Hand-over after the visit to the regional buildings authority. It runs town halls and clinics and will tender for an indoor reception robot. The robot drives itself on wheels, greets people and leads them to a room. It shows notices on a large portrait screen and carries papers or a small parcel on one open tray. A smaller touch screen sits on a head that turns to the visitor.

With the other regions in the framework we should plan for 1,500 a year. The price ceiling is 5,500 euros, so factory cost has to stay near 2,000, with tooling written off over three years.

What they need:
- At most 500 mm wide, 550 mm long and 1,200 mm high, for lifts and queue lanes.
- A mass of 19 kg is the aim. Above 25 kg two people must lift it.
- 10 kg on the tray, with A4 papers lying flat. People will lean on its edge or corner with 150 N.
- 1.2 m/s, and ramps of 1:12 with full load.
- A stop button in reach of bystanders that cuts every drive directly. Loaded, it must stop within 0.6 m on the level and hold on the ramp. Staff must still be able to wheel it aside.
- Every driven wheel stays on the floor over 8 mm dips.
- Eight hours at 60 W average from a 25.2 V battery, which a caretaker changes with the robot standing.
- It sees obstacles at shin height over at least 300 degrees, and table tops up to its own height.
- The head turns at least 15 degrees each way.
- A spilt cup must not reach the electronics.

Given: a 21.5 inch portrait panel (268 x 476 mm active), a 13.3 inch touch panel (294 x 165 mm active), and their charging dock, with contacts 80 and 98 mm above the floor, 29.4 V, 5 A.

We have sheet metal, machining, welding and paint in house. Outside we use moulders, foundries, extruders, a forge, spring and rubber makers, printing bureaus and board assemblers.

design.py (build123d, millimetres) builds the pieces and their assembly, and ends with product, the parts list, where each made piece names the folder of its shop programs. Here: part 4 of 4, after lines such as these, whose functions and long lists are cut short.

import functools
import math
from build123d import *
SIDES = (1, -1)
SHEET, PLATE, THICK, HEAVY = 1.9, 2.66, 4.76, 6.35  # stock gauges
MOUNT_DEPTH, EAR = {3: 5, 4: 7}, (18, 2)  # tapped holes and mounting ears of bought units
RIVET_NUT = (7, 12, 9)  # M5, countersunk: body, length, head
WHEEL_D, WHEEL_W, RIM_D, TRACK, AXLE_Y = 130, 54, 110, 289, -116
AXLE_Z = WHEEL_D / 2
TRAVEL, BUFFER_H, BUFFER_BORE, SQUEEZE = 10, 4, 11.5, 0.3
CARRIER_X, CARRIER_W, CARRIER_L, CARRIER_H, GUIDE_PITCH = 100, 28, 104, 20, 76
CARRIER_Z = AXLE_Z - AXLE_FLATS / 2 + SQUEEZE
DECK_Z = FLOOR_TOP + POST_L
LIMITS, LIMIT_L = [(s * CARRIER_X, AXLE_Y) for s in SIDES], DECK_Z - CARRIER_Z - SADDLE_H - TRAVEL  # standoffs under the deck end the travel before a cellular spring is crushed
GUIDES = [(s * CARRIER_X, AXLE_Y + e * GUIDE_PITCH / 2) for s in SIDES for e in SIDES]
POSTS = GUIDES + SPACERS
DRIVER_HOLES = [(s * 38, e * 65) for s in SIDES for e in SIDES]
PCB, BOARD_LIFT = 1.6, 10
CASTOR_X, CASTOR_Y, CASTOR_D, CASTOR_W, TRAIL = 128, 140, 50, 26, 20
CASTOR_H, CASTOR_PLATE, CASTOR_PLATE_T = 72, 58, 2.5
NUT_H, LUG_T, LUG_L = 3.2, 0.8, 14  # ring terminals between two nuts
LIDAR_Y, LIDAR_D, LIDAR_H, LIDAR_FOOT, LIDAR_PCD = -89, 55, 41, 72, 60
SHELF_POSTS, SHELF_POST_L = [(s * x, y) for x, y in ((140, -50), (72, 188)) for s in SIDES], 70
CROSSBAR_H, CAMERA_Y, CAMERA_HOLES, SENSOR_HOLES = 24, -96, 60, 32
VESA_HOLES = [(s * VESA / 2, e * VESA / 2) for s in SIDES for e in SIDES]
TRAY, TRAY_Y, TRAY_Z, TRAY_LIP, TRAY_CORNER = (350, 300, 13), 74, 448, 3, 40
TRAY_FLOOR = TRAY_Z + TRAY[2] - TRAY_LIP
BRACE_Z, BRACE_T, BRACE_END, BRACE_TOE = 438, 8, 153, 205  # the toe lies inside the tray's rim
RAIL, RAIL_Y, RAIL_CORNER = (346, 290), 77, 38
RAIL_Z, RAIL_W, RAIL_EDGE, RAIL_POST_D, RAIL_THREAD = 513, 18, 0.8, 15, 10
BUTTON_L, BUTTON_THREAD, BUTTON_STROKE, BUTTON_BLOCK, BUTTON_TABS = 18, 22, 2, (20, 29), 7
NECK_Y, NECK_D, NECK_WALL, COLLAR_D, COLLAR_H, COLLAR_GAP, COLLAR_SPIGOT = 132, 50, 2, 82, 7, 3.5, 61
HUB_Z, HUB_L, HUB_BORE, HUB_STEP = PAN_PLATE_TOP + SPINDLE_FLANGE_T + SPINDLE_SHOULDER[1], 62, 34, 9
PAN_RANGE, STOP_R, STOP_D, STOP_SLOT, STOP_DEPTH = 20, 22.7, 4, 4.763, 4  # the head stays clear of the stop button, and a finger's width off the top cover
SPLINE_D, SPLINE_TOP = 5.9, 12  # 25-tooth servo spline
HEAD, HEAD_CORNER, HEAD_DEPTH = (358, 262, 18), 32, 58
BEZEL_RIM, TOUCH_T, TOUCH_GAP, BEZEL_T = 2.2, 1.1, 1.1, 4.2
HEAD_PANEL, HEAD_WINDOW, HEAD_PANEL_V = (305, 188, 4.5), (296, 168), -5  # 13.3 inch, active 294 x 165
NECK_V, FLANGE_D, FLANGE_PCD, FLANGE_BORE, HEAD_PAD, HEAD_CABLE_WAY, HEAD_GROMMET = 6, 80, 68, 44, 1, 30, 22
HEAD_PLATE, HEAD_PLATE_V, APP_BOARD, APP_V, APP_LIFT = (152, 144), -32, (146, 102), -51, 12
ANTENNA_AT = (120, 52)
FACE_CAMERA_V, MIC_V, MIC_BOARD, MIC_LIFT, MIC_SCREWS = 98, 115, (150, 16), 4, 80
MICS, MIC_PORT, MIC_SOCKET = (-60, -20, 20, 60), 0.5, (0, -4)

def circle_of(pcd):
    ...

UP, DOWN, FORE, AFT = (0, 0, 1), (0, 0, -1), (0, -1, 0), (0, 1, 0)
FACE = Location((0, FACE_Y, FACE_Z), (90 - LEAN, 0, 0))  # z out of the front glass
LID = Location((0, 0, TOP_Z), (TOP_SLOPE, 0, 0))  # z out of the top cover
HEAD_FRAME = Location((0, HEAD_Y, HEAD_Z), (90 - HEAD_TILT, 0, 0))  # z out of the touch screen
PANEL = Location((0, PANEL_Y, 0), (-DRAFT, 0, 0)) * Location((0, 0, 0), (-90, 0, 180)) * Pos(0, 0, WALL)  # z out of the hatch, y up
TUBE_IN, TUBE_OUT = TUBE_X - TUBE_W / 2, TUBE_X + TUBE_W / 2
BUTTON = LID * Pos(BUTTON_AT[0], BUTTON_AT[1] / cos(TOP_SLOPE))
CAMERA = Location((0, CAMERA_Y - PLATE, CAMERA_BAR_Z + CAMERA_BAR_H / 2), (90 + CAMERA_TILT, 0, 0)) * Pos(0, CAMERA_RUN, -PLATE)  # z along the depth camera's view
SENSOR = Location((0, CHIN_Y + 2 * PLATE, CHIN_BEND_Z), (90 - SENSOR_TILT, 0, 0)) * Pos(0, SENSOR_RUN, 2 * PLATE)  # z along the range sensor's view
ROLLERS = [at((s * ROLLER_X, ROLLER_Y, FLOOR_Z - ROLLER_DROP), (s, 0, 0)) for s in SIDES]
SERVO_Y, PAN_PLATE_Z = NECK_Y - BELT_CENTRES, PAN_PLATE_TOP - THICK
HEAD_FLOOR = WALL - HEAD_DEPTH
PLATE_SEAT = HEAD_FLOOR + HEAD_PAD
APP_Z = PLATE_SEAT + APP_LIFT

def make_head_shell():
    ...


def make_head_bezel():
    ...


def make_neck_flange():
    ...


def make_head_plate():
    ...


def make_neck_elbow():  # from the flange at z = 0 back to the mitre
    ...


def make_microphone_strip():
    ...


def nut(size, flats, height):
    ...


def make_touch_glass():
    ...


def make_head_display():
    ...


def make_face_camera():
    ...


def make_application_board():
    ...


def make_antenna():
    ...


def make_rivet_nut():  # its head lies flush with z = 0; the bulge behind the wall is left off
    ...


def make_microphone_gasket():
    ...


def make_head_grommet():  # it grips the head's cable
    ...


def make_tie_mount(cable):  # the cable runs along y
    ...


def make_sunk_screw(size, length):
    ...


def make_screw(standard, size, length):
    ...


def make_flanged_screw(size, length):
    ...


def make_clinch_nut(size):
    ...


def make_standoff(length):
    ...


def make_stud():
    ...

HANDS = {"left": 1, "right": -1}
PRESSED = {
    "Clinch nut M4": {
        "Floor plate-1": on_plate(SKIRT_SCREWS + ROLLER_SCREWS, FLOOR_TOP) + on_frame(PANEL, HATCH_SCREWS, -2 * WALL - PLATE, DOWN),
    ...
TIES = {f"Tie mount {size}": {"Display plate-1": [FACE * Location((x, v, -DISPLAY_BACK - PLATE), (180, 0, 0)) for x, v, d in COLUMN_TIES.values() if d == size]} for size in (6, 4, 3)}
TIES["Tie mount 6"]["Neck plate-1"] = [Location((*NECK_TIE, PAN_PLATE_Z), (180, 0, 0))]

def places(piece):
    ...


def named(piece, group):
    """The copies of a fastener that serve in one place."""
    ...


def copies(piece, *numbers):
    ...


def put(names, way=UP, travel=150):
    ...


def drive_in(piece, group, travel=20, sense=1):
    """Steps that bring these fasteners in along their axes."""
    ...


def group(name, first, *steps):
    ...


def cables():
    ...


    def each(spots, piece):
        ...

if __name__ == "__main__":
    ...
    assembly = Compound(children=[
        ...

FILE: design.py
        HEAD_FRAME * Pos(0, NECK_V, -HEAD_DEPTH - HEAVY) * make_neck_elbow(),  # Neck elbow-1
        HEAD_FRAME * Pos(0, NECK_V, -HEAD_DEPTH - HEAVY) * make_neck_flange(),  # Neck flange-1
        HEAD_FRAME * make_head_shell(),  # Head shell-1
        HEAD_FRAME * Pos(0, 0, PLATE_SEAT) * make_head_plate(),  # Head plate-1
        HEAD_FRAME * Pos(0, NECK_V, PLATE_SEAT + SHEET) * make_head_grommet(),  # Head grommet-1
        HEAD_FRAME * Pos(0, APP_V, APP_Z) * make_application_board(),  # Application board-1
        *each([HEAD_FRAME * Pos(s * ANTENNA_AT[0], ANTENNA_AT[1], HEAD_FLOOR) for s in SIDES], make_antenna()),  # Antenna
        HEAD_FRAME * make_head_bezel(),  # Head bezel-1
        HEAD_FRAME * Pos(0, 0, -TOUCH_T - 0.3) * make_touch_glass(),  # Touch glass-1
        HEAD_FRAME * Pos(0, HEAD_PANEL_V, -BEZEL_T - HEAD_PANEL[2]) * make_head_display(),  # Head display-1
        HEAD_FRAME * Pos(0, FACE_CAMERA_V, -BEZEL_T - 4) * make_face_camera(),  # Face camera-1
        HEAD_FRAME * Location((0, MIC_V, -BEZEL_T - MIC_LIFT), (0, 180, 0)) * make_microphone_strip(),  # Microphone strip-1
        *each([HEAD_FRAME * Pos(x, MIC_V, -BEZEL_T - MIC_LIFT) for x in MICS], make_microphone_gasket()),  # Microphone gasket
        *each(places("Tie mount 6"), make_tie_mount(6)),  # Tie mount 6
        *each(places("Tie mount 4"), make_tie_mount(4)),  # Tie mount 4
        *each(places("Tie mount 3"), make_tie_mount(3)),  # Tie mount 3
        *each(places("Screw M5x20"), make_screw("ISO7380", 5, 20)),  # Screw M5x20
        *each(places("Screw M5x12"), make_screw("ISO7380", 5, 12)),  # Screw M5x12
        *each(places("Screw M5x10"), make_screw("ISO7380", 5, 10)),  # Screw M5x10
        *each(places("Screw M5x8"), make_screw("ISO7380", 5, 8)),  # Screw M5x8
        *each(places("Screw M4x8"), make_screw("ISO7380", 4, 8)),  # Screw M4x8
        *each(places("Screw M4x10"), make_screw("ISO7380", 4, 10)),  # Screw M4x10
        *each(places("Screw M4x12"), make_screw("ISO4762", 4, 12)),  # Screw M4x12
        *each(places("Sunk screw M4x12"), make_sunk_screw(4, 12)),  # Sunk screw M4x12
        *each(places("Sunk screw M3x10"), make_sunk_screw(3, 10)),  # Sunk screw M3x10
        *each(places("Screw M3x6"), make_screw("ISO7045", 3, 6)),  # Screw M3x6
        *each(places("Tapping screw 3.5x16"), make_screw("TAPPING", 3.5, 16)),  # Tapping screw 3.5x16
        *each(places("Tapping screw 3.5x13"), make_flanged_screw(3.5, 13)),  # Tapping screw 3.5x13
        *each(places("Tapping screw 2.9x9.5"), make_screw("TAPPING", 2.9, 9.5)),  # Tapping screw 2.9x9.5
        *each(places("Tapping screw 2.2x6.5"), make_screw("TAPPING", 2.2, 6.5)),  # Tapping screw 2.2x6.5
        *each(places("Nut M4"), nut(4, 7, NUT_H)),  # Nut M4
        *each(places("Clinch nut M4"), make_clinch_nut(4)),  # Clinch nut M4
        *each(places("Clinch nut M5"), make_clinch_nut(5)),  # Clinch nut M5
        *each(places("Rivet nut M5"), make_rivet_nut()),  # Rivet nut M5
        *each(places("Standoff M3x12"), make_standoff(APP_LIFT)),  # Standoff M3x12
        *each(places("Stud M4x12"), make_stud()),  # Stud M4x12
    ])

    def made(material, finish, *names):
        return {name: {"folder": name.lower().replace(" ", "_"), "material": material, "finish": finish} for name in names}

    def bought(what, finish, grams, **more):
        return {"bought": what, "finish": finish, "grams": grams, **more}

    def thread(size, start, end, male=False, pitch=None):
        return {"male": male, "d": size, "pitch": pitch or {3: 0.5, 4: 0.7, 5: 0.8}[size], "from": list(start), "to": list(end)}

    def mounts(points, size):
        return [thread(size, (x, y, 0), (x, y, MOUNT_DEPTH[size])) for x, y in points]

    BLACK, WHITE = "#2a2a2c plastic", "#f2f2f2 plastic"
    HUB_MOTOR = "5 inch brushless servo hub motor 24 V 150 W, direct drive, 4 N m rated, 12 N m peak, with encoder, Hall sensors and a spring-applied 24 V brake of 1.5 N m"
    ROLLER = "fixed castor, 27 high, with a 15 x 12 nylon roller in a steel fork"
    CASTOR = "50 mm swivel castor with plate, ball race and polyurethane wheel"
    STOP = "low latching emergency stop switch, 22 mm, one-piece body 36 deep, 2 NC contacts, 30 V 3 A"
    PAN_SERVO = "low-profile bus servo 12 V 8 W, 210:1, absolute encoder, 0.75 N m rated, 2 N m stall"
    out_of_face, out_of_head, out_of_lid, out_of_hatch = (frame.z_axis.direction for frame in (FACE, HEAD_FRAME, LID, PANEL))
    head_pieces = ["Neck hub", "Neck tube", "Neck elbow", "Neck flange", "Head shell", "Head plate", "Head grommet", "Application board", "Head bezel", "Touch glass", "Head display", "Face camera", "Microphone strip"]
    frame_pieces = ["Lower crossbar-1", "Upper crossbar-1", "Camera bracket-1", "Display plate-1", "Neck plate-1"]
    uprights, gaskets = ["Left upright-1", "Right upright-1"], copies("Microphone gasket", 1, 2, 3, 4)
    cover_grommets = ["Lidar grommet-1", *copies("Front grommet", 1, 2), *copies("Rear grommet", 1, 2)]
    sides = [(hand, s, n) for n, (hand, s) in enumerate(HANDS.items(), 1)]

    product = {
        "name": "Reception and guidance robot",
        "yearly": 1500,
        "pieces": {
            **made("ABS", BLACK, "Skirt", "Battery hatch", "Drip tray", "Base cover", "Body pan", "Front shell", "Top cover", "Neck collar", "Head shell", "Head bezel"),
            **made("ABS", WHITE, "Deck cover", "Bay liner"),
            **made("PA6-GF30", "#f26a10 plastic", "Tray"),
            **made("aluminium 5052-H32", "aluminium", "Floor plate", "Chassis deck", "Castor bridge", "Battery stop", "Body floor", "Knee strut", "Lower crossbar", "Upper crossbar",
                   "Camera bracket", "Display plate", "Shell tab", "Neck plate", "Head plate", "Lidar plate"),
            **made("aluminium 6061-T6", "black paint", "Neck tube", "Neck elbow", "Neck flange"),
            **made("aluminium 6061-T4", "aluminium", "Left upright", "Right upright"),
            **made("aluminium 6063-T6", "black paint", "Front post", "Rear post"),
            **made("aluminium 6061-T6", "aluminium", "Chassis post", "Wheel carrier", "Axle cap", "Neck spindle", "Neck hub"),
            **made("aluminium 6061-T6", "#e4e4e6 paint", "Rail", "Rail post"),
            **made("aluminium 6061-T6", "#55565a paint", "Tray arm"),
            **made("brass C260", "nickel", "Charging strip"),
            **made("spring steel", "blackened steel", "Wheel spring"),
            **made("FR4", "green plastic", "Power board", "Motion board", "Microphone strip"),
            "Hub stator": bought(HUB_MOTOR, "steel", 1130),
            "Hub rotor": bought(HUB_MOTOR, "#202022 paint", 720),
            "Tyre": bought(HUB_MOTOR, "black rubber", 160, material="TPU"),
            "Castor plate": bought(CASTOR, "zinc steel", 50),
            "Castor fork": bought(CASTOR, "#202022 paint", 60),
            "Castor wheel": bought(CASTOR, "#262628 plastic", 45),
            "Roller fork": bought(ROLLER, "#202022 paint", 9),
            "Roller": bought(ROLLER, "#262628 plastic", 2.2, material="PA6"),
            "Bush": bought("PTFE-lined flanged bronze bush 12 x 14 x 20 x 9, ISO 3547", "bronze", 4, material="phosphor bronze"),
            "Droop buffer": bought("rubber buffer ring 11.5 x 18 x 4", "black rubber", 0.7, material="rubber"),
            "Bump stop": bought("cellular polyurethane spring 11.5 x 19 x 20, 30 N/mm, for half its length of travel", "#d8c070 rubber", 2, material="foam"),
            "Cable clip": bought("nylon P-clip for a 6 mm cable and M4", "#e8e8e0 plastic", 0.8, material="PA6"),
            "Display gasket": bought("adhesive foam frame 283 x 488, 5.5 wide and 3 thick", "black rubber", 4, material="foam"),
            "Battery": bought("lithium-ion battery pack 25.2 V 20 Ah, 7S6P, with protection board, thermistor, fuse holder, XT60 socket and handle", "#1c64c8 plastic", 2200),
            "Battery plug": bought("XT60 plug", "#e8c020 plastic", 4, material="PA6"),
            "Main fuse": bought("mini blade fuse 30 A 32 V", "green plastic", 0.6, material="PA6"),
            "Hatch connector": bought("keyed, latching 6-way connector pair, 9 A, on an adhesive clip", "#e8e8e0 plastic", 7, material="PA6"),
            "Battery pad": bought("adhesive foam pad 36 x 25 x 3", "black rubber", 0.5, material="foam"),
            "Microphone gasket": bought("adhesive foam ring 1.8 x 4.8 x 1", "black rubber", 0.01, material="foam"),
            "Duct grommet": bought("split rubber grommet for a 42 x 13 slot", "black rubber", 1, material="rubber"),
            "Lidar grommet": bought("rubber edge grommet for a 58 mm hole", "black rubber", 1.5, material="rubber"),
            "Front grommet": bought("rubber edge grommet for a 48 x 15 slot", "black rubber", 1, material="rubber"),
            "Rear grommet": bought("rubber edge grommet for a 71 x 21 slot", "black rubber", 1.5, material="rubber"),
            "Head grommet": bought("split rubber grommet for a 22 mm hole and a 6 mm cable", "black rubber", 1.5, material="rubber"),
            **{piece: bought("adhesive cable tie mount 12 x 12 with its tie", "#e8e8e0 plastic", 0.6, material="PA6") for piece in TIES},
            "Ring terminal": bought("crimp ring terminal M4, 1.5 mm2", "nickel", 0.7, material="copper"),
            "Motor driver": bought("dual hub servo driver 20 to 48 V, 2 x 15 A peak, CAN", "#30343a paint", 300, threads=mounts(DRIVER_HOLES, 4)),
            "Lidar": bought("360 degree lidar 5 V 2 W, 25 m", "#141416 plastic", 170, threads=mounts(circle_of(LIDAR_PCD), 3)),
            "Computer": bought("navigation computer 9 to 36 V 15 W in a finned case, with radios, audio amplifier and fused 12 V outputs", "#60646a paint", 320),
            "Speaker": bought("boxed loudspeaker 4 ohm 10 W", "#101010 plastic", 75),
            "Range sensor": bought("time-of-flight range sensor, 8 x 8 zones, field 60 x 60 degrees, 3.5 m, 5 V 0.3 W", "#0a0a0a plastic", 6, threads=mounts([(s * SENSOR_HOLES / 2, 0) for s in SIDES], 3)),
            "Depth camera": bought("depth camera module, field 87 x 58 degrees, 5 V 2 W, USB", "#0a0a0a plastic", 35, threads=mounts([(s * CAMERA_HOLES / 2, 0) for s in SIDES], 3)),
            "Display": bought("21.5 inch LCD module with driver, 12 V 16 W, VESA 100", "#3418b0 plastic", 1500, threads=mounts(VESA_HOLES, 4)),
            "Front glass": bought("toughened cover glass 290 x 480 x 2.8", "#3220a8 glass", 975, material="glass"),
            "Touch glass": bought("13.3 inch capacitive touch cover glass, black, with its controller on a flexible tail 200 long", "#08080a glass", 245, material="glass"),
            "Head display": bought("13.3 inch LCD panel 4 W", "#101014 plastic", 260),
            "Face camera": bought("wide-angle USB camera module 5 V 0.8 W", "#101010 plastic", 5),
            "Application board": bought("Android application circuit board 12 V 6 W with heat sink, Wi-Fi and 4G", "#14502c plastic", 120, material="FR4"),
            "Antenna": bought("adhesive flexible antenna", "#202020 plastic", 1),
            "Stop button": bought(STOP, "#141416 plastic", 18, threads=[thread(BUTTON_THREAD, (0, 0, 0), (0, 0, -10), True, 1)]),
            "Stop cap": bought(STOP, "#f0500e plastic", 4),
            "Button nut": bought("panel nut M22 x 1", "#141416 plastic", 2, threads=[thread(BUTTON_THREAD, (0, 0, 4), (0, 0, 0), False, 1)]),
            "Pan servo": bought(PAN_SERVO, "#18181a plastic", 48),
            "Servo shaft": bought(PAN_SERVO, "steel", 3, threads=[thread(3, (0, 0, SPLINE_TOP), (0, 0, SPLINE_TOP - MOUNT_DEPTH[3]))]),
            "Servo pulley": bought("timing pulley HTD 3M, 30 teeth, flanged, for a 25-tooth servo spline", "aluminium", 14, material="aluminium 6061-T6"),
            "Belt": bought("timing belt HTD 246-3M-6", "black rubber", 4, material="rubber"),
            "Bearing inner": {"bought": "BEARING 6805"},
            "Bearing outer": {"bought": "BEARING 6805"},
            "Circlip": {**bought("circlip DIN 471 25 x 1.2", "blackened steel", 2, material="spring steel"), "flexible": True},
            "Stop pin": {"bought": "ISO2338 4x12"},
            "Power switch": {"bought": "SWITCH rocker"},
            "Release switch": {"bought": "SWITCH rocker", "finish": "#e8c020 plastic"},
            "Charging socket": {"bought": "JACK 5.5x2.1"},
            "Socket nut": {"bought": "ISO4035 M8x1"},
            **{piece: bought(f"hexagon standoff M4 x {length:.0f}, tapped both ends", "aluminium", grams, material="aluminium 6061-T6",
                             threads=[thread(4, (0, 0, 0), (0, 0, 8)), thread(4, (0, 0, length), (0, 0, length - 8))])
               for piece, length, grams in (("Deck standoff", SHELF_POST_L, 10), ("Travel stop", LIMIT_L, 4.7))},
            **{f"Screw {size}": {"bought": f"ISO7380 {size}"} for size in ("M5x20", "M5x12", "M5x10", "M5x8", "M4x8", "M4x10")},
            "Screw M4x12": {"bought": "ISO4762 M4x12"},
            **{f"Sunk screw {size}": {"bought": f"ISO10642 {size}"} for size in ("M4x12", "M3x10")},
            "Screw M3x6": {"bought": "ISO7045 M3x6"},
            **{f"Tapping screw {size}": {"bought": f"TAPPING {size}"} for size in ("3.5x16", "2.9x9.5", "2.2x6.5")},
            "Tapping screw 3.5x13": bought("thread-forming screw for plastics 3.5 x 13, with a 10 mm washer head", "zinc steel", 1.7, threads=[thread(3.5, (0, 0, 0), (0, 0, -13), True, -1.3)]),
            "Nut M4": {"bought": "ISO4032 M4"},
            **{f"Clinch nut {size}": {"bought": f"CLINCH {size}"} for size in ("M4", "M5")},
            "Standoff M3x12": {"bought": "STANDOFF M3x12"},
            "Board spacer": bought("hexagon spacer M3 x 10, tapped through", "nickel", 1.6, material="brass C360", threads=[thread(3, (0, 0, 0), (0, 0, BOARD_LIFT))]),
            "Rivet nut M5": bought("countersunk steel rivet nut M5", "zinc steel", 1.8, threads=[thread(5, (0, 0, 0), (0, 0, -RIVET_NUT[1]))]),
            "Stud M4x12": {"bought": "STUD M4x12"},
        },
        "bodies": {
            "chassis": ["Floor plate-1"],
            **{f"{hand} carrier": [f"Wheel carrier-{n}", f"Axle cap-{n}", f"Hub stator-{n}", *copies("Bush", *range(4 * n - 3, 4 * n + 1)), *named("Screw M4x12", hand)] for hand, s, n in sides},
            **{f"{hand} wheel": [f"Hub rotor-{n}", f"Tyre-{n}"] for hand, s, n in sides},
            **{f"{hand} castor fork": [f"Castor fork-{n}"] for hand, s, n in sides},
            **{f"{hand} castor wheel": [f"Castor wheel-{n}"] for hand, s, n in sides},
            **{f"{hand} roller": [f"Roller-{n}"] for hand, s, n in sides},
            "head": [*(f"{piece}-1" for piece in head_pieces), *copies("Bearing outer", 1, 2), *copies("Antenna", 1, 2), *gaskets, *named("Screw M4x8", "neck"), *named("Screw M4x12", "head"),
                     *named("Screw M3x6", "application board"), *named("Standoff M3x12", "Head plate-1"), *named("Tapping screw 2.9x9.5", "bezel"), *named("Tapping screw 2.2x6.5", "microphones")],
            "servo pulley": ["Servo shaft-1", "Servo pulley-1", *named("Screw M3x6", "pulley")],
            "stop cap": ["Stop cap-1"],
        },
        "joins": [
            # Self-clinching nuts, standoffs and studs; the knurls and heads that they press into the sheet are left off
            *([name, sheet, "press"] for piece, sheets in PRESSED.items() for sheet in sheets for name in named(piece, sheet)),
            *([name, tube, "crimp"] for tube in uprights for name in named("Rivet nut M5", tube)),
            *([f"Bush-{n}", f"Wheel carrier-{(n + 3) // 4}", "press"] for n in range(1, 9)),
            *([f"{buffer}-{n}", f"Chassis post-{n}", "press"] for buffer in ("Droop buffer", "Bump stop") for n in (1, 2, 3, 4)),
            # The frame and the neck are TIG welded; the frame in a jig that pins the sills and holds uprights, tabs and bracket to them
            *([piece, tube, "weld"] for piece in frame_pieces for tube in uprights),
            *([f"Shell tab-{n}", uprights[1 - n % 2], "weld"] for n in (1, 2, 3, 4)),
            *([f"Knee strut-{n}", tube, "weld"] for n, tube in enumerate(uprights, 1)),
            *([piece, "Neck elbow-1", "weld"] for piece in ("Neck tube-1", "Neck flange-1")),
            *([pin, "Neck spindle-1", "press"] for pin in copies("Stop pin", 1, 2)),
            *([f"Bearing inner-{n}", "Neck spindle-1", "press"] for n in (1, 2)),
            ["Circlip-1", "Neck spindle-1", "snap"],
            ["Servo pulley-1", "Servo shaft-1", "press"],  # a spline, held on by its screw
            *([switch, "Battery hatch-1", "snap"] for switch in ("Power switch-1", "Release switch-1")),  # their spring barbs are left off
            *([name, "Battery-1", "press"] for name in ("Battery plug-1", "Main fuse-1")),  # held by their sprung contacts
            *([name, "Base cover-1", "press"] for name in cover_grommets),
            *([f"Duct grommet-{n}", "Chassis deck-1" if n < 3 else "Body floor-1", "press"] for n in (1, 2, 3, 4)),
            ["Head grommet-1", "Head plate-1", "press"],
            # Glass, panel, camera, antennas, foam and tie mounts are held by adhesive tape; the collar is solvent cemented
            *([name, sheet, "glue"] for piece, sheets in TIES.items() for sheet in sheets for name in named(piece, sheet)),
            *([f"Battery pad-{n}", "Battery stop-1" if n < 3 else "Drip tray-1", "glue"] for n in (1, 2, 3, 4)),
            ["Hatch connector-1", "Battery hatch-1", "glue"],
            *([gasket, "Microphone strip-1", "glue"] for gasket in gaskets),
            ["Front glass-1", "Front shell-1", "glue"],
            ["Display gasket-1", "Display-1", "glue"],
            *([piece, "Head bezel-1", "glue"] for piece in ("Touch glass-1", "Head display-1", "Face camera-1")),
            *([antenna, "Head shell-1", "glue"] for antenna in copies("Antenna", 1, 2)),
            ["Neck collar-1", "Top cover-1", "glue"],
        ],
        "joints": [
            *({"name": f"{hand} suspension", "type": "slide", "on": "chassis", "moves": f"{hand} carrier", "at": [s * CARRIER_X, AXLE_Y, AXLE_Z], "axis": UP, "range": [-TRAVEL, TRAVEL]} for hand, s, n in sides),
            *({"name": f"{hand} wheel", "type": "hinge", "on": f"{hand} carrier", "moves": f"{hand} wheel", "at": [s * TRACK / 2, AXLE_Y, AXLE_Z], "axis": [1, 0, 0]} for hand, s, n in sides),
            *({"name": f"{hand} castor swivel", "type": "hinge", "on": "chassis", "moves": f"{hand} castor fork", "at": [s * CASTOR_X, CASTOR_Y, CASTOR_H], "axis": UP} for hand, s, n in sides),
            *({"name": f"{hand} castor wheel", "type": "hinge", "on": f"{hand} castor fork", "moves": f"{hand} castor wheel", "at": [s * CASTOR_X, CASTOR_Y + TRAIL, CASTOR_D / 2], "axis": [1, 0, 0]} for hand, s, n in sides),
            *({"name": f"{hand} roller", "type": "hinge", "on": "chassis", "moves": f"{hand} roller", "at": ROLLERS[n - 1].position, "axis": [1, 0, 0]} for hand, s, n in sides),
            {"name": "head pan", "type": "hinge", "on": "chassis", "moves": "head", "at": [0, NECK_Y, HUB_Z], "axis": UP, "range": [-PAN_RANGE, PAN_RANGE]},
            {"name": "servo pulley", "type": "hinge", "on": "chassis", "moves": "servo pulley", "at": [0, SERVO_Y, HUB_Z], "axis": UP},
            {"name": "stop button", "type": "slide", "on": "chassis", "moves": "stop cap", "at": BUTTON.position, "axis": out_of_lid, "range": [-BUTTON_STROKE, 0], "holds_by": ["Stop button-1", "Stop cap-1"]},
        ],
        "stops": [
            *({"joint": f"{hand} suspension", "at": TRAVEL, "between": [f"Wheel carrier-{n}", f"Travel stop-{n}"]} for hand, s, n in sides),
            *({"joint": f"{hand} suspension", "at": -TRAVEL, "between": [f"Bush-{4 * n}", f"Droop buffer-{2 * n}"]} for hand, s, n in sides),
        ],
        "couples": [{"follows": "servo pulley", "drive": "head pan", "between": ["Servo pulley-1", "Neck hub-1"], "belt": "Belt-1"}],
        "springs": [{"copy": f"Wheel spring-{n}", "from": ["left carrier" if x > 0 else "right carrier", [x, y, CARRIER_Z + CARRIER_H]], "to": ["chassis", [x, y, DECK_Z]]} for n, (x, y) in enumerate(GUIDES, 1)],
        "drives": [
            # 1,060 degrees a second is 1.2 m/s. The controller brakes at 1.5 m/s2 and 1.6 N m a wheel at most; the two brakes give 46 N, where 60 N would lift the castors
            *({"joint": f"{hand} wheel", "by": [f"Hub stator-{n}", f"Hub rotor-{n}"], "rated": 4, "peak": 12, "speed": 1060, "brake": True} for hand, s, n in sides),
            {"joint": "head pan", "by": ["Pan servo-1", "Servo shaft-1"], "rated": 1.4, "peak": 3.8, "speed": 60, "brake": False},
        ],
        "rolls": {"along": FORE, "wheels": [*([f"{hand} wheel", f"Tyre-{n}"] for hand, s, n in sides), *([f"{hand} castor wheel", f"Castor wheel-{n}"] for hand, s, n in sides)]},
        "tools": [{"on": "Tray-1", "at": [0, TRAY_Y, TRAY_FLOOR], "payload_kg": 10}],
        "carries": [{"on": ["Tray-1"], "newtons": 100}],

        # Rails: battery 25.2 V (29.4 V full), 18 A, through the 30 A fuse in the pack's rear face and 2.5 mm2 leads; its minus meets the chassis at a screw of the power board.
        #   Charging strips and socket: 29.4 V, 5 A, in the hatch cable (6 x 0.75 mm2), each through its own diode, then a resetting fuse. The motion board reads both.
        #   drive, 25.2 V, 14 A: the motion board closes the precharge relay, which feeds the motor driver through a PTC, and reads the rail back.
        #     It closes the drive relay if the rail stands at 85% within 0.5 s, and opens the precharge relay in either case.
        #     One cable from the driver's plug to each hub motor carries phases (1 mm2), brake, Hall sensors and encoder.
        #   logic, 25.2 V, 3.3 A: through a resetting fuse and the power switch to the two 12 V converters and, by the body cable, the computer.
        #   12 V, 2.3 A: in the body cable to the computer, and from its outputs to the front display and the head.
        #   stop loop, 12 V, 0.8 A: through one contact of the stop button to the three relays' coils. The brake relay pulls in with the drive relay,
        #     and feeds the pan servo from this loop and the brakes (24 V, 2 x 3 W) from the logic rail. The button cuts all three drives at once, with no timer,
        #     and the springs apply the brakes. Its other contact tells the motion board, which leaves all of them dead until a reset at the touch screen.
        #   brake release, 25.2 V, 0.3 A: from ahead of the power switch, through the release switch and the brake relay's rest contact. It works with the stop pressed
        #     or the power off, and the robot shuts down with 4% of its charge left for it. The release, like a plugged cord, holds all relays off.
        #   5 V, 0.7 A: to the motion board, and from it to the lidar. The motion board commands the motor driver by CAN and reports to the computer.
        #   The computer feeds and reads the depth camera and the range sensor, commands the pan servo, and drives both speakers.
        #   The application board feeds the head's panel, the touch glass, the face camera, the microphone strip and the two antennas.
        "cables": cables(),
        "order": [
            {"put": ["Floor plate-1"]},
            *drive_in("Clinch nut M4", "Floor plate-1"),
            put([*copies("Roller fork", 1, 2), *copies("Roller", 1, 2)], DOWN, 30), *drive_in("Screw M4x8", "rollers"),
            put(copies("Chassis post", *range(1, len(POSTS) + 1))), *drive_in("Screw M5x12", "floor"),
            put("Motor driver-1"), *drive_in("Screw M4x8", "driver"),
            put(copies("Droop buffer", 1, 2, 3, 4)),
            *(step for hand, s, n in sides for step in (
                group(f"{hand} drive", f"Wheel carrier-{n}", put(copies("Bush", 4 * n - 3, 4 * n - 1), UP, 40), put(copies("Bush", 4 * n - 2, 4 * n), DOWN, 40),
                      put([f"Hub stator-{n}", f"Hub rotor-{n}", f"Tyre-{n}"], DOWN),
                      put(f"Axle cap-{n}", DOWN, 70), *drive_in("Screw M4x12", hand)),
                put(f"@{hand} drive"))),
            put(copies("Wheel spring", 1, 2, 3, 4)), put(copies("Bump stop", 1, 2, 3, 4)),
            group("battery stop", "Battery stop-1", *drive_in("Clinch nut M4", "Battery stop-1"), put(copies("Battery pad", 1, 2), AFT, 50)),
            put("@battery stop"), *drive_in("Screw M4x8", "battery stop"),
            *(step for board, first in (("Power board", 1), ("Motion board", 5)) for step in (
                group(board.lower(), f"{board}-1", put(copies("Board spacer", *range(first, first + 4)), DOWN, 20), *drive_in("Screw M3x6", board)), put(f"@{board.lower()}"))),
            *drive_in("Screw M3x6", "spacers"),
            group("deck", "Chassis deck-1", *drive_in("Clinch nut M4", "Chassis deck-1"),
                  put([*copies("Front post", 1, 2), *copies("Rear post", 1, 2)]), *drive_in("Screw M5x12", "slot posts"),
                  put(copies("Duct grommet", 1, 2), DOWN, 20), put(copies("Cable clip", 1, 2), DOWN, 20), *drive_in("Screw M4x8", "cable clips"),
                  put(copies("Travel stop", 1, 2), DOWN, 20), *drive_in("Screw M4x8", "travel stops"),
                  group("drip tray", "Drip tray-1", put(copies("Battery pad", 3, 4), DOWN, 20)), put("@drip tray", DOWN, 60), *drive_in("Screw M4x8", "drip tray"),
                  group("lidar", "Lidar plate-1", put("Lidar-1"), *drive_in("Screw M3x6", "lidar")), put("@lidar", DOWN, 60), *drive_in("Screw M4x8", "lidar plate"),
                  *(step for hand, s, n in sides for step in (
                      group(f"{hand} castor", f"Castor bridge-{n}", *drive_in("Clinch nut M5", f"Castor bridge-{n}"),
                            put([f"Castor plate-{n}", f"Castor fork-{n}", f"Castor wheel-{n}"], DOWN), *drive_in("Screw M5x10", f"{hand} castor")),
                      put(f"@{hand} castor", DOWN))),
                  *drive_in("Screw M5x10", "bridges")),
            put("@deck", UP, 200), *drive_in("Screw M5x12", "deck"),
            put("Skirt-1", DOWN, 200), *drive_in("Screw M4x8", "skirt"),
            group("base cover", "Base cover-1", put(cover_grommets, UP, 20)), put("@base cover"), *drive_in("Screw M4x8", "cover"),
            group("body floor", "Body floor-1", *drive_in("Clinch nut M4", "Body floor-1"), *drive_in("Clinch nut M5", "Body floor-1"),
                  put("Range sensor-1", SENSOR.z_axis.direction, 30), *drive_in("Screw M3x6", "range sensor"),
                  put([*copies("Deck standoff", 1, 2, 3, 4), "Computer-1", *copies("Speaker", 1, 2)]),
                  *drive_in("Screw M4x8", "standoffs"), *drive_in("Screw M4x8", "computer and speakers", 70), put(copies("Duct grommet", 3, 4), UP, 20),
                  put("Body pan-1", DOWN), *drive_in("Screw M4x8", "pan")),
            put("@body floor"), *drive_in("Screw M5x12", "body"),
            group("frame", uprights[0],
                  *(step for bar in frame_pieces[:2] for step in (group(bar[:5].lower() + " crossbar", bar, *drive_in("Clinch nut M4", bar)), put(f"@{bar[:5].lower()} crossbar", (-1, 0, 0), 50))),
                  put(["Camera bracket-1", "Neck plate-1"], (-1, 0, 0), 50), put(uprights[1], (-1, 0, 0), 50), put("Display plate-1", out_of_face, 50),
                  put([*copies("Shell tab", 1, 3), "Knee strut-1"], (1, 0, 0), 50), put([*copies("Shell tab", 2, 4), "Knee strut-2"], (-1, 0, 0), 50),
                  *(step for tube in uprights for step in drive_in("Rivet nut M5", tube))),
            put("@frame", UP, 120), *drive_in("Screw M5x8", "sills", 40),
            put("Display-1", out_of_face, 100), *drive_in("Screw M4x8", "display"), put("Display gasket-1", out_of_face, 60),
            *(step for piece in TIES for step in drive_in(piece, "Display plate-1")), *drive_in("Tie mount 6", "Neck plate-1"),
            put("Depth camera-1", CAMERA.z_axis.direction, 40), *drive_in("Screw M3x6", "camera"),
            group("spindle", "Neck spindle-1", put(copies("Stop pin", 1, 2), UP, 80), put(["Bearing outer-1", "Bearing inner-1"], UP, 80),
                  put("Neck hub-1", UP, 80), put(["Bearing outer-2", "Bearing inner-2"], UP, 20), put("Circlip-1", UP, 20)),
            put("@spindle", UP, 50), *drive_in("Screw M5x12", "spindle"),
            put(["Pan servo-1", "Servo shaft-1"], DOWN, 50), *drive_in("Screw M3x6", "servo", 70),
            put("Servo pulley-1", UP, 40), *drive_in("Screw M3x6", "pulley"),
            {"put": ["Belt-1"], "in_place": "wound"},  # an endless belt: it goes on with the pulley, and the servo is slid to tension it
            *(put(f"Tray arm-{n}", (s, 0, 0), 100) for hand, s, n in sides), *drive_in("Screw M5x20", "tray arms", 30),
            put("Front shell-1", FORE, 400), {"put": named("Tapping screw 3.5x13", "chin"), "path": [[0, 130, 0], [0, 130, 60], [0, 480, 60]]},
            *drive_in("Tapping screw 3.5x13", "front shell", 130), put("Front glass-1", out_of_face, 60),
            group("top", "Top cover-1", put("Neck collar-1", out_of_lid, 30), put(["Stop button-1", "Stop cap-1"], out_of_lid, 40), put("Button nut-1", -out_of_lid, 40)),
            put("@top"), *drive_in("Tapping screw 3.5x16", "top cover", 40),
            {"put": ["Deck cover-1"], "path": [[0, 0, 25], [0, 450, 25]]}, *drive_in("Screw M4x8", "deck", 50),
            put("Bay liner-1", AFT, 400), *drive_in("Screw M4x8", "liner"),
            group("tray", "Tray-1", put(copies("Rail post", 1, 2, 3, 4)), *drive_in("Screw M4x10", "rail posts"), put("Rail-1"), *drive_in("Sunk screw M4x12", "rail")),
            {"put": ["@tray"], "path": [[0, 5, 25], [0, 350, 25]]}, *drive_in("Sunk screw M3x10", "tray"),
            group("neck", "Neck tube-1", put("Neck elbow-1", out_of_head, 30), put("Neck flange-1", out_of_head, 30)), put("@neck", UP, 100), *drive_in("Screw M4x8", "neck"),
            put("Head shell-1", out_of_head), put(copies("Antenna", 1, 2), out_of_head, 80),
            group("head plate", "Head plate-1", *drive_in("Standoff M3x12", "Head plate-1", sense=-1)), put("@head plate", out_of_head, 80), *drive_in("Screw M4x12", "head"),
            put("Head grommet-1", out_of_head, 20),
            put("Application board-1", out_of_head, 80), *drive_in("Screw M3x6", "application board"),
            group("bezel", "Head bezel-1", put("Touch glass-1", out_of_head, 30), put(["Head display-1", "Face camera-1"], -out_of_head, 30),
                  group("microphones", "Microphone strip-1", put(gaskets, out_of_head, 10)), put("@microphones", -out_of_head, 30),
                  *drive_in("Tapping screw 2.2x6.5", "microphones")),
            put("@bezel", out_of_head, 120), *drive_in("Tapping screw 2.9x9.5", "bezel"),
            # The pack goes in last, through the hatch, as it is changed in service
            put("Battery-1", AFT, 260), {"put": ["Battery plug-1"], "path": [[12, 0, 0], [12, 100, 0]]}, put("Main fuse-1", AFT, 100),
            group("hatch", "Battery hatch-1",
                  *(step for n in (1, 2) for step in (group(f"strip {n}", f"Charging strip-{n}", *drive_in("Stud M4x12", f"Charging strip-{n}", sense=-1)), put(f"@strip {n}", out_of_hatch, 40))),
                  *drive_in("Nut M4", "strips"), put(copies("Ring terminal", 1, 2), -out_of_hatch, 20), *drive_in("Nut M4", "terminals"),
                  put(["Power switch-1", "Release switch-1", "Charging socket-1"], out_of_hatch, 50), put(["Socket nut-1", "Hatch connector-1"], -out_of_hatch, 20)),
            put("@hatch", out_of_hatch, 100), *drive_in("Screw M4x10", "hatch"),
        ],
        "show": [
            {"move": {"head pan": PAN_RANGE}, "seconds": 0.8},
            {"move": {"head pan": 0, "roll": 600}, "seconds": 1.4},
            {"move": {"head pan": -PAN_RANGE}, "seconds": 0.8},
            {"move": {"head pan": 0, "left castor swivel": 180, "right castor swivel": -180}, "seconds": 0.8},
            {"move": {"roll": 0}, "seconds": 1.4},
            {"move": {"left castor swivel": 0, "right castor swivel": 0}, "seconds": 0.8},
        ],
        "spec": {"grams": 19000, "size": [422, 476, 1050], "volts": 25.2, "watts": 60, "run_hours": 8,
                 # Someone leans on the rail or on the tray's corner
                 "loads": [{"on": "Rail-1", "newtons": 150, "way": DOWN, "at": [0, RAIL_Y + (RAIL[1] - RAIL_W) / 2, RAIL_Z + THICK]},
                           {"on": "Tray-1", "newtons": 150, "way": DOWN, "at": [TUBE_OUT + 20, BRACE_TOE, TRAY_FLOOR]}]},
    }
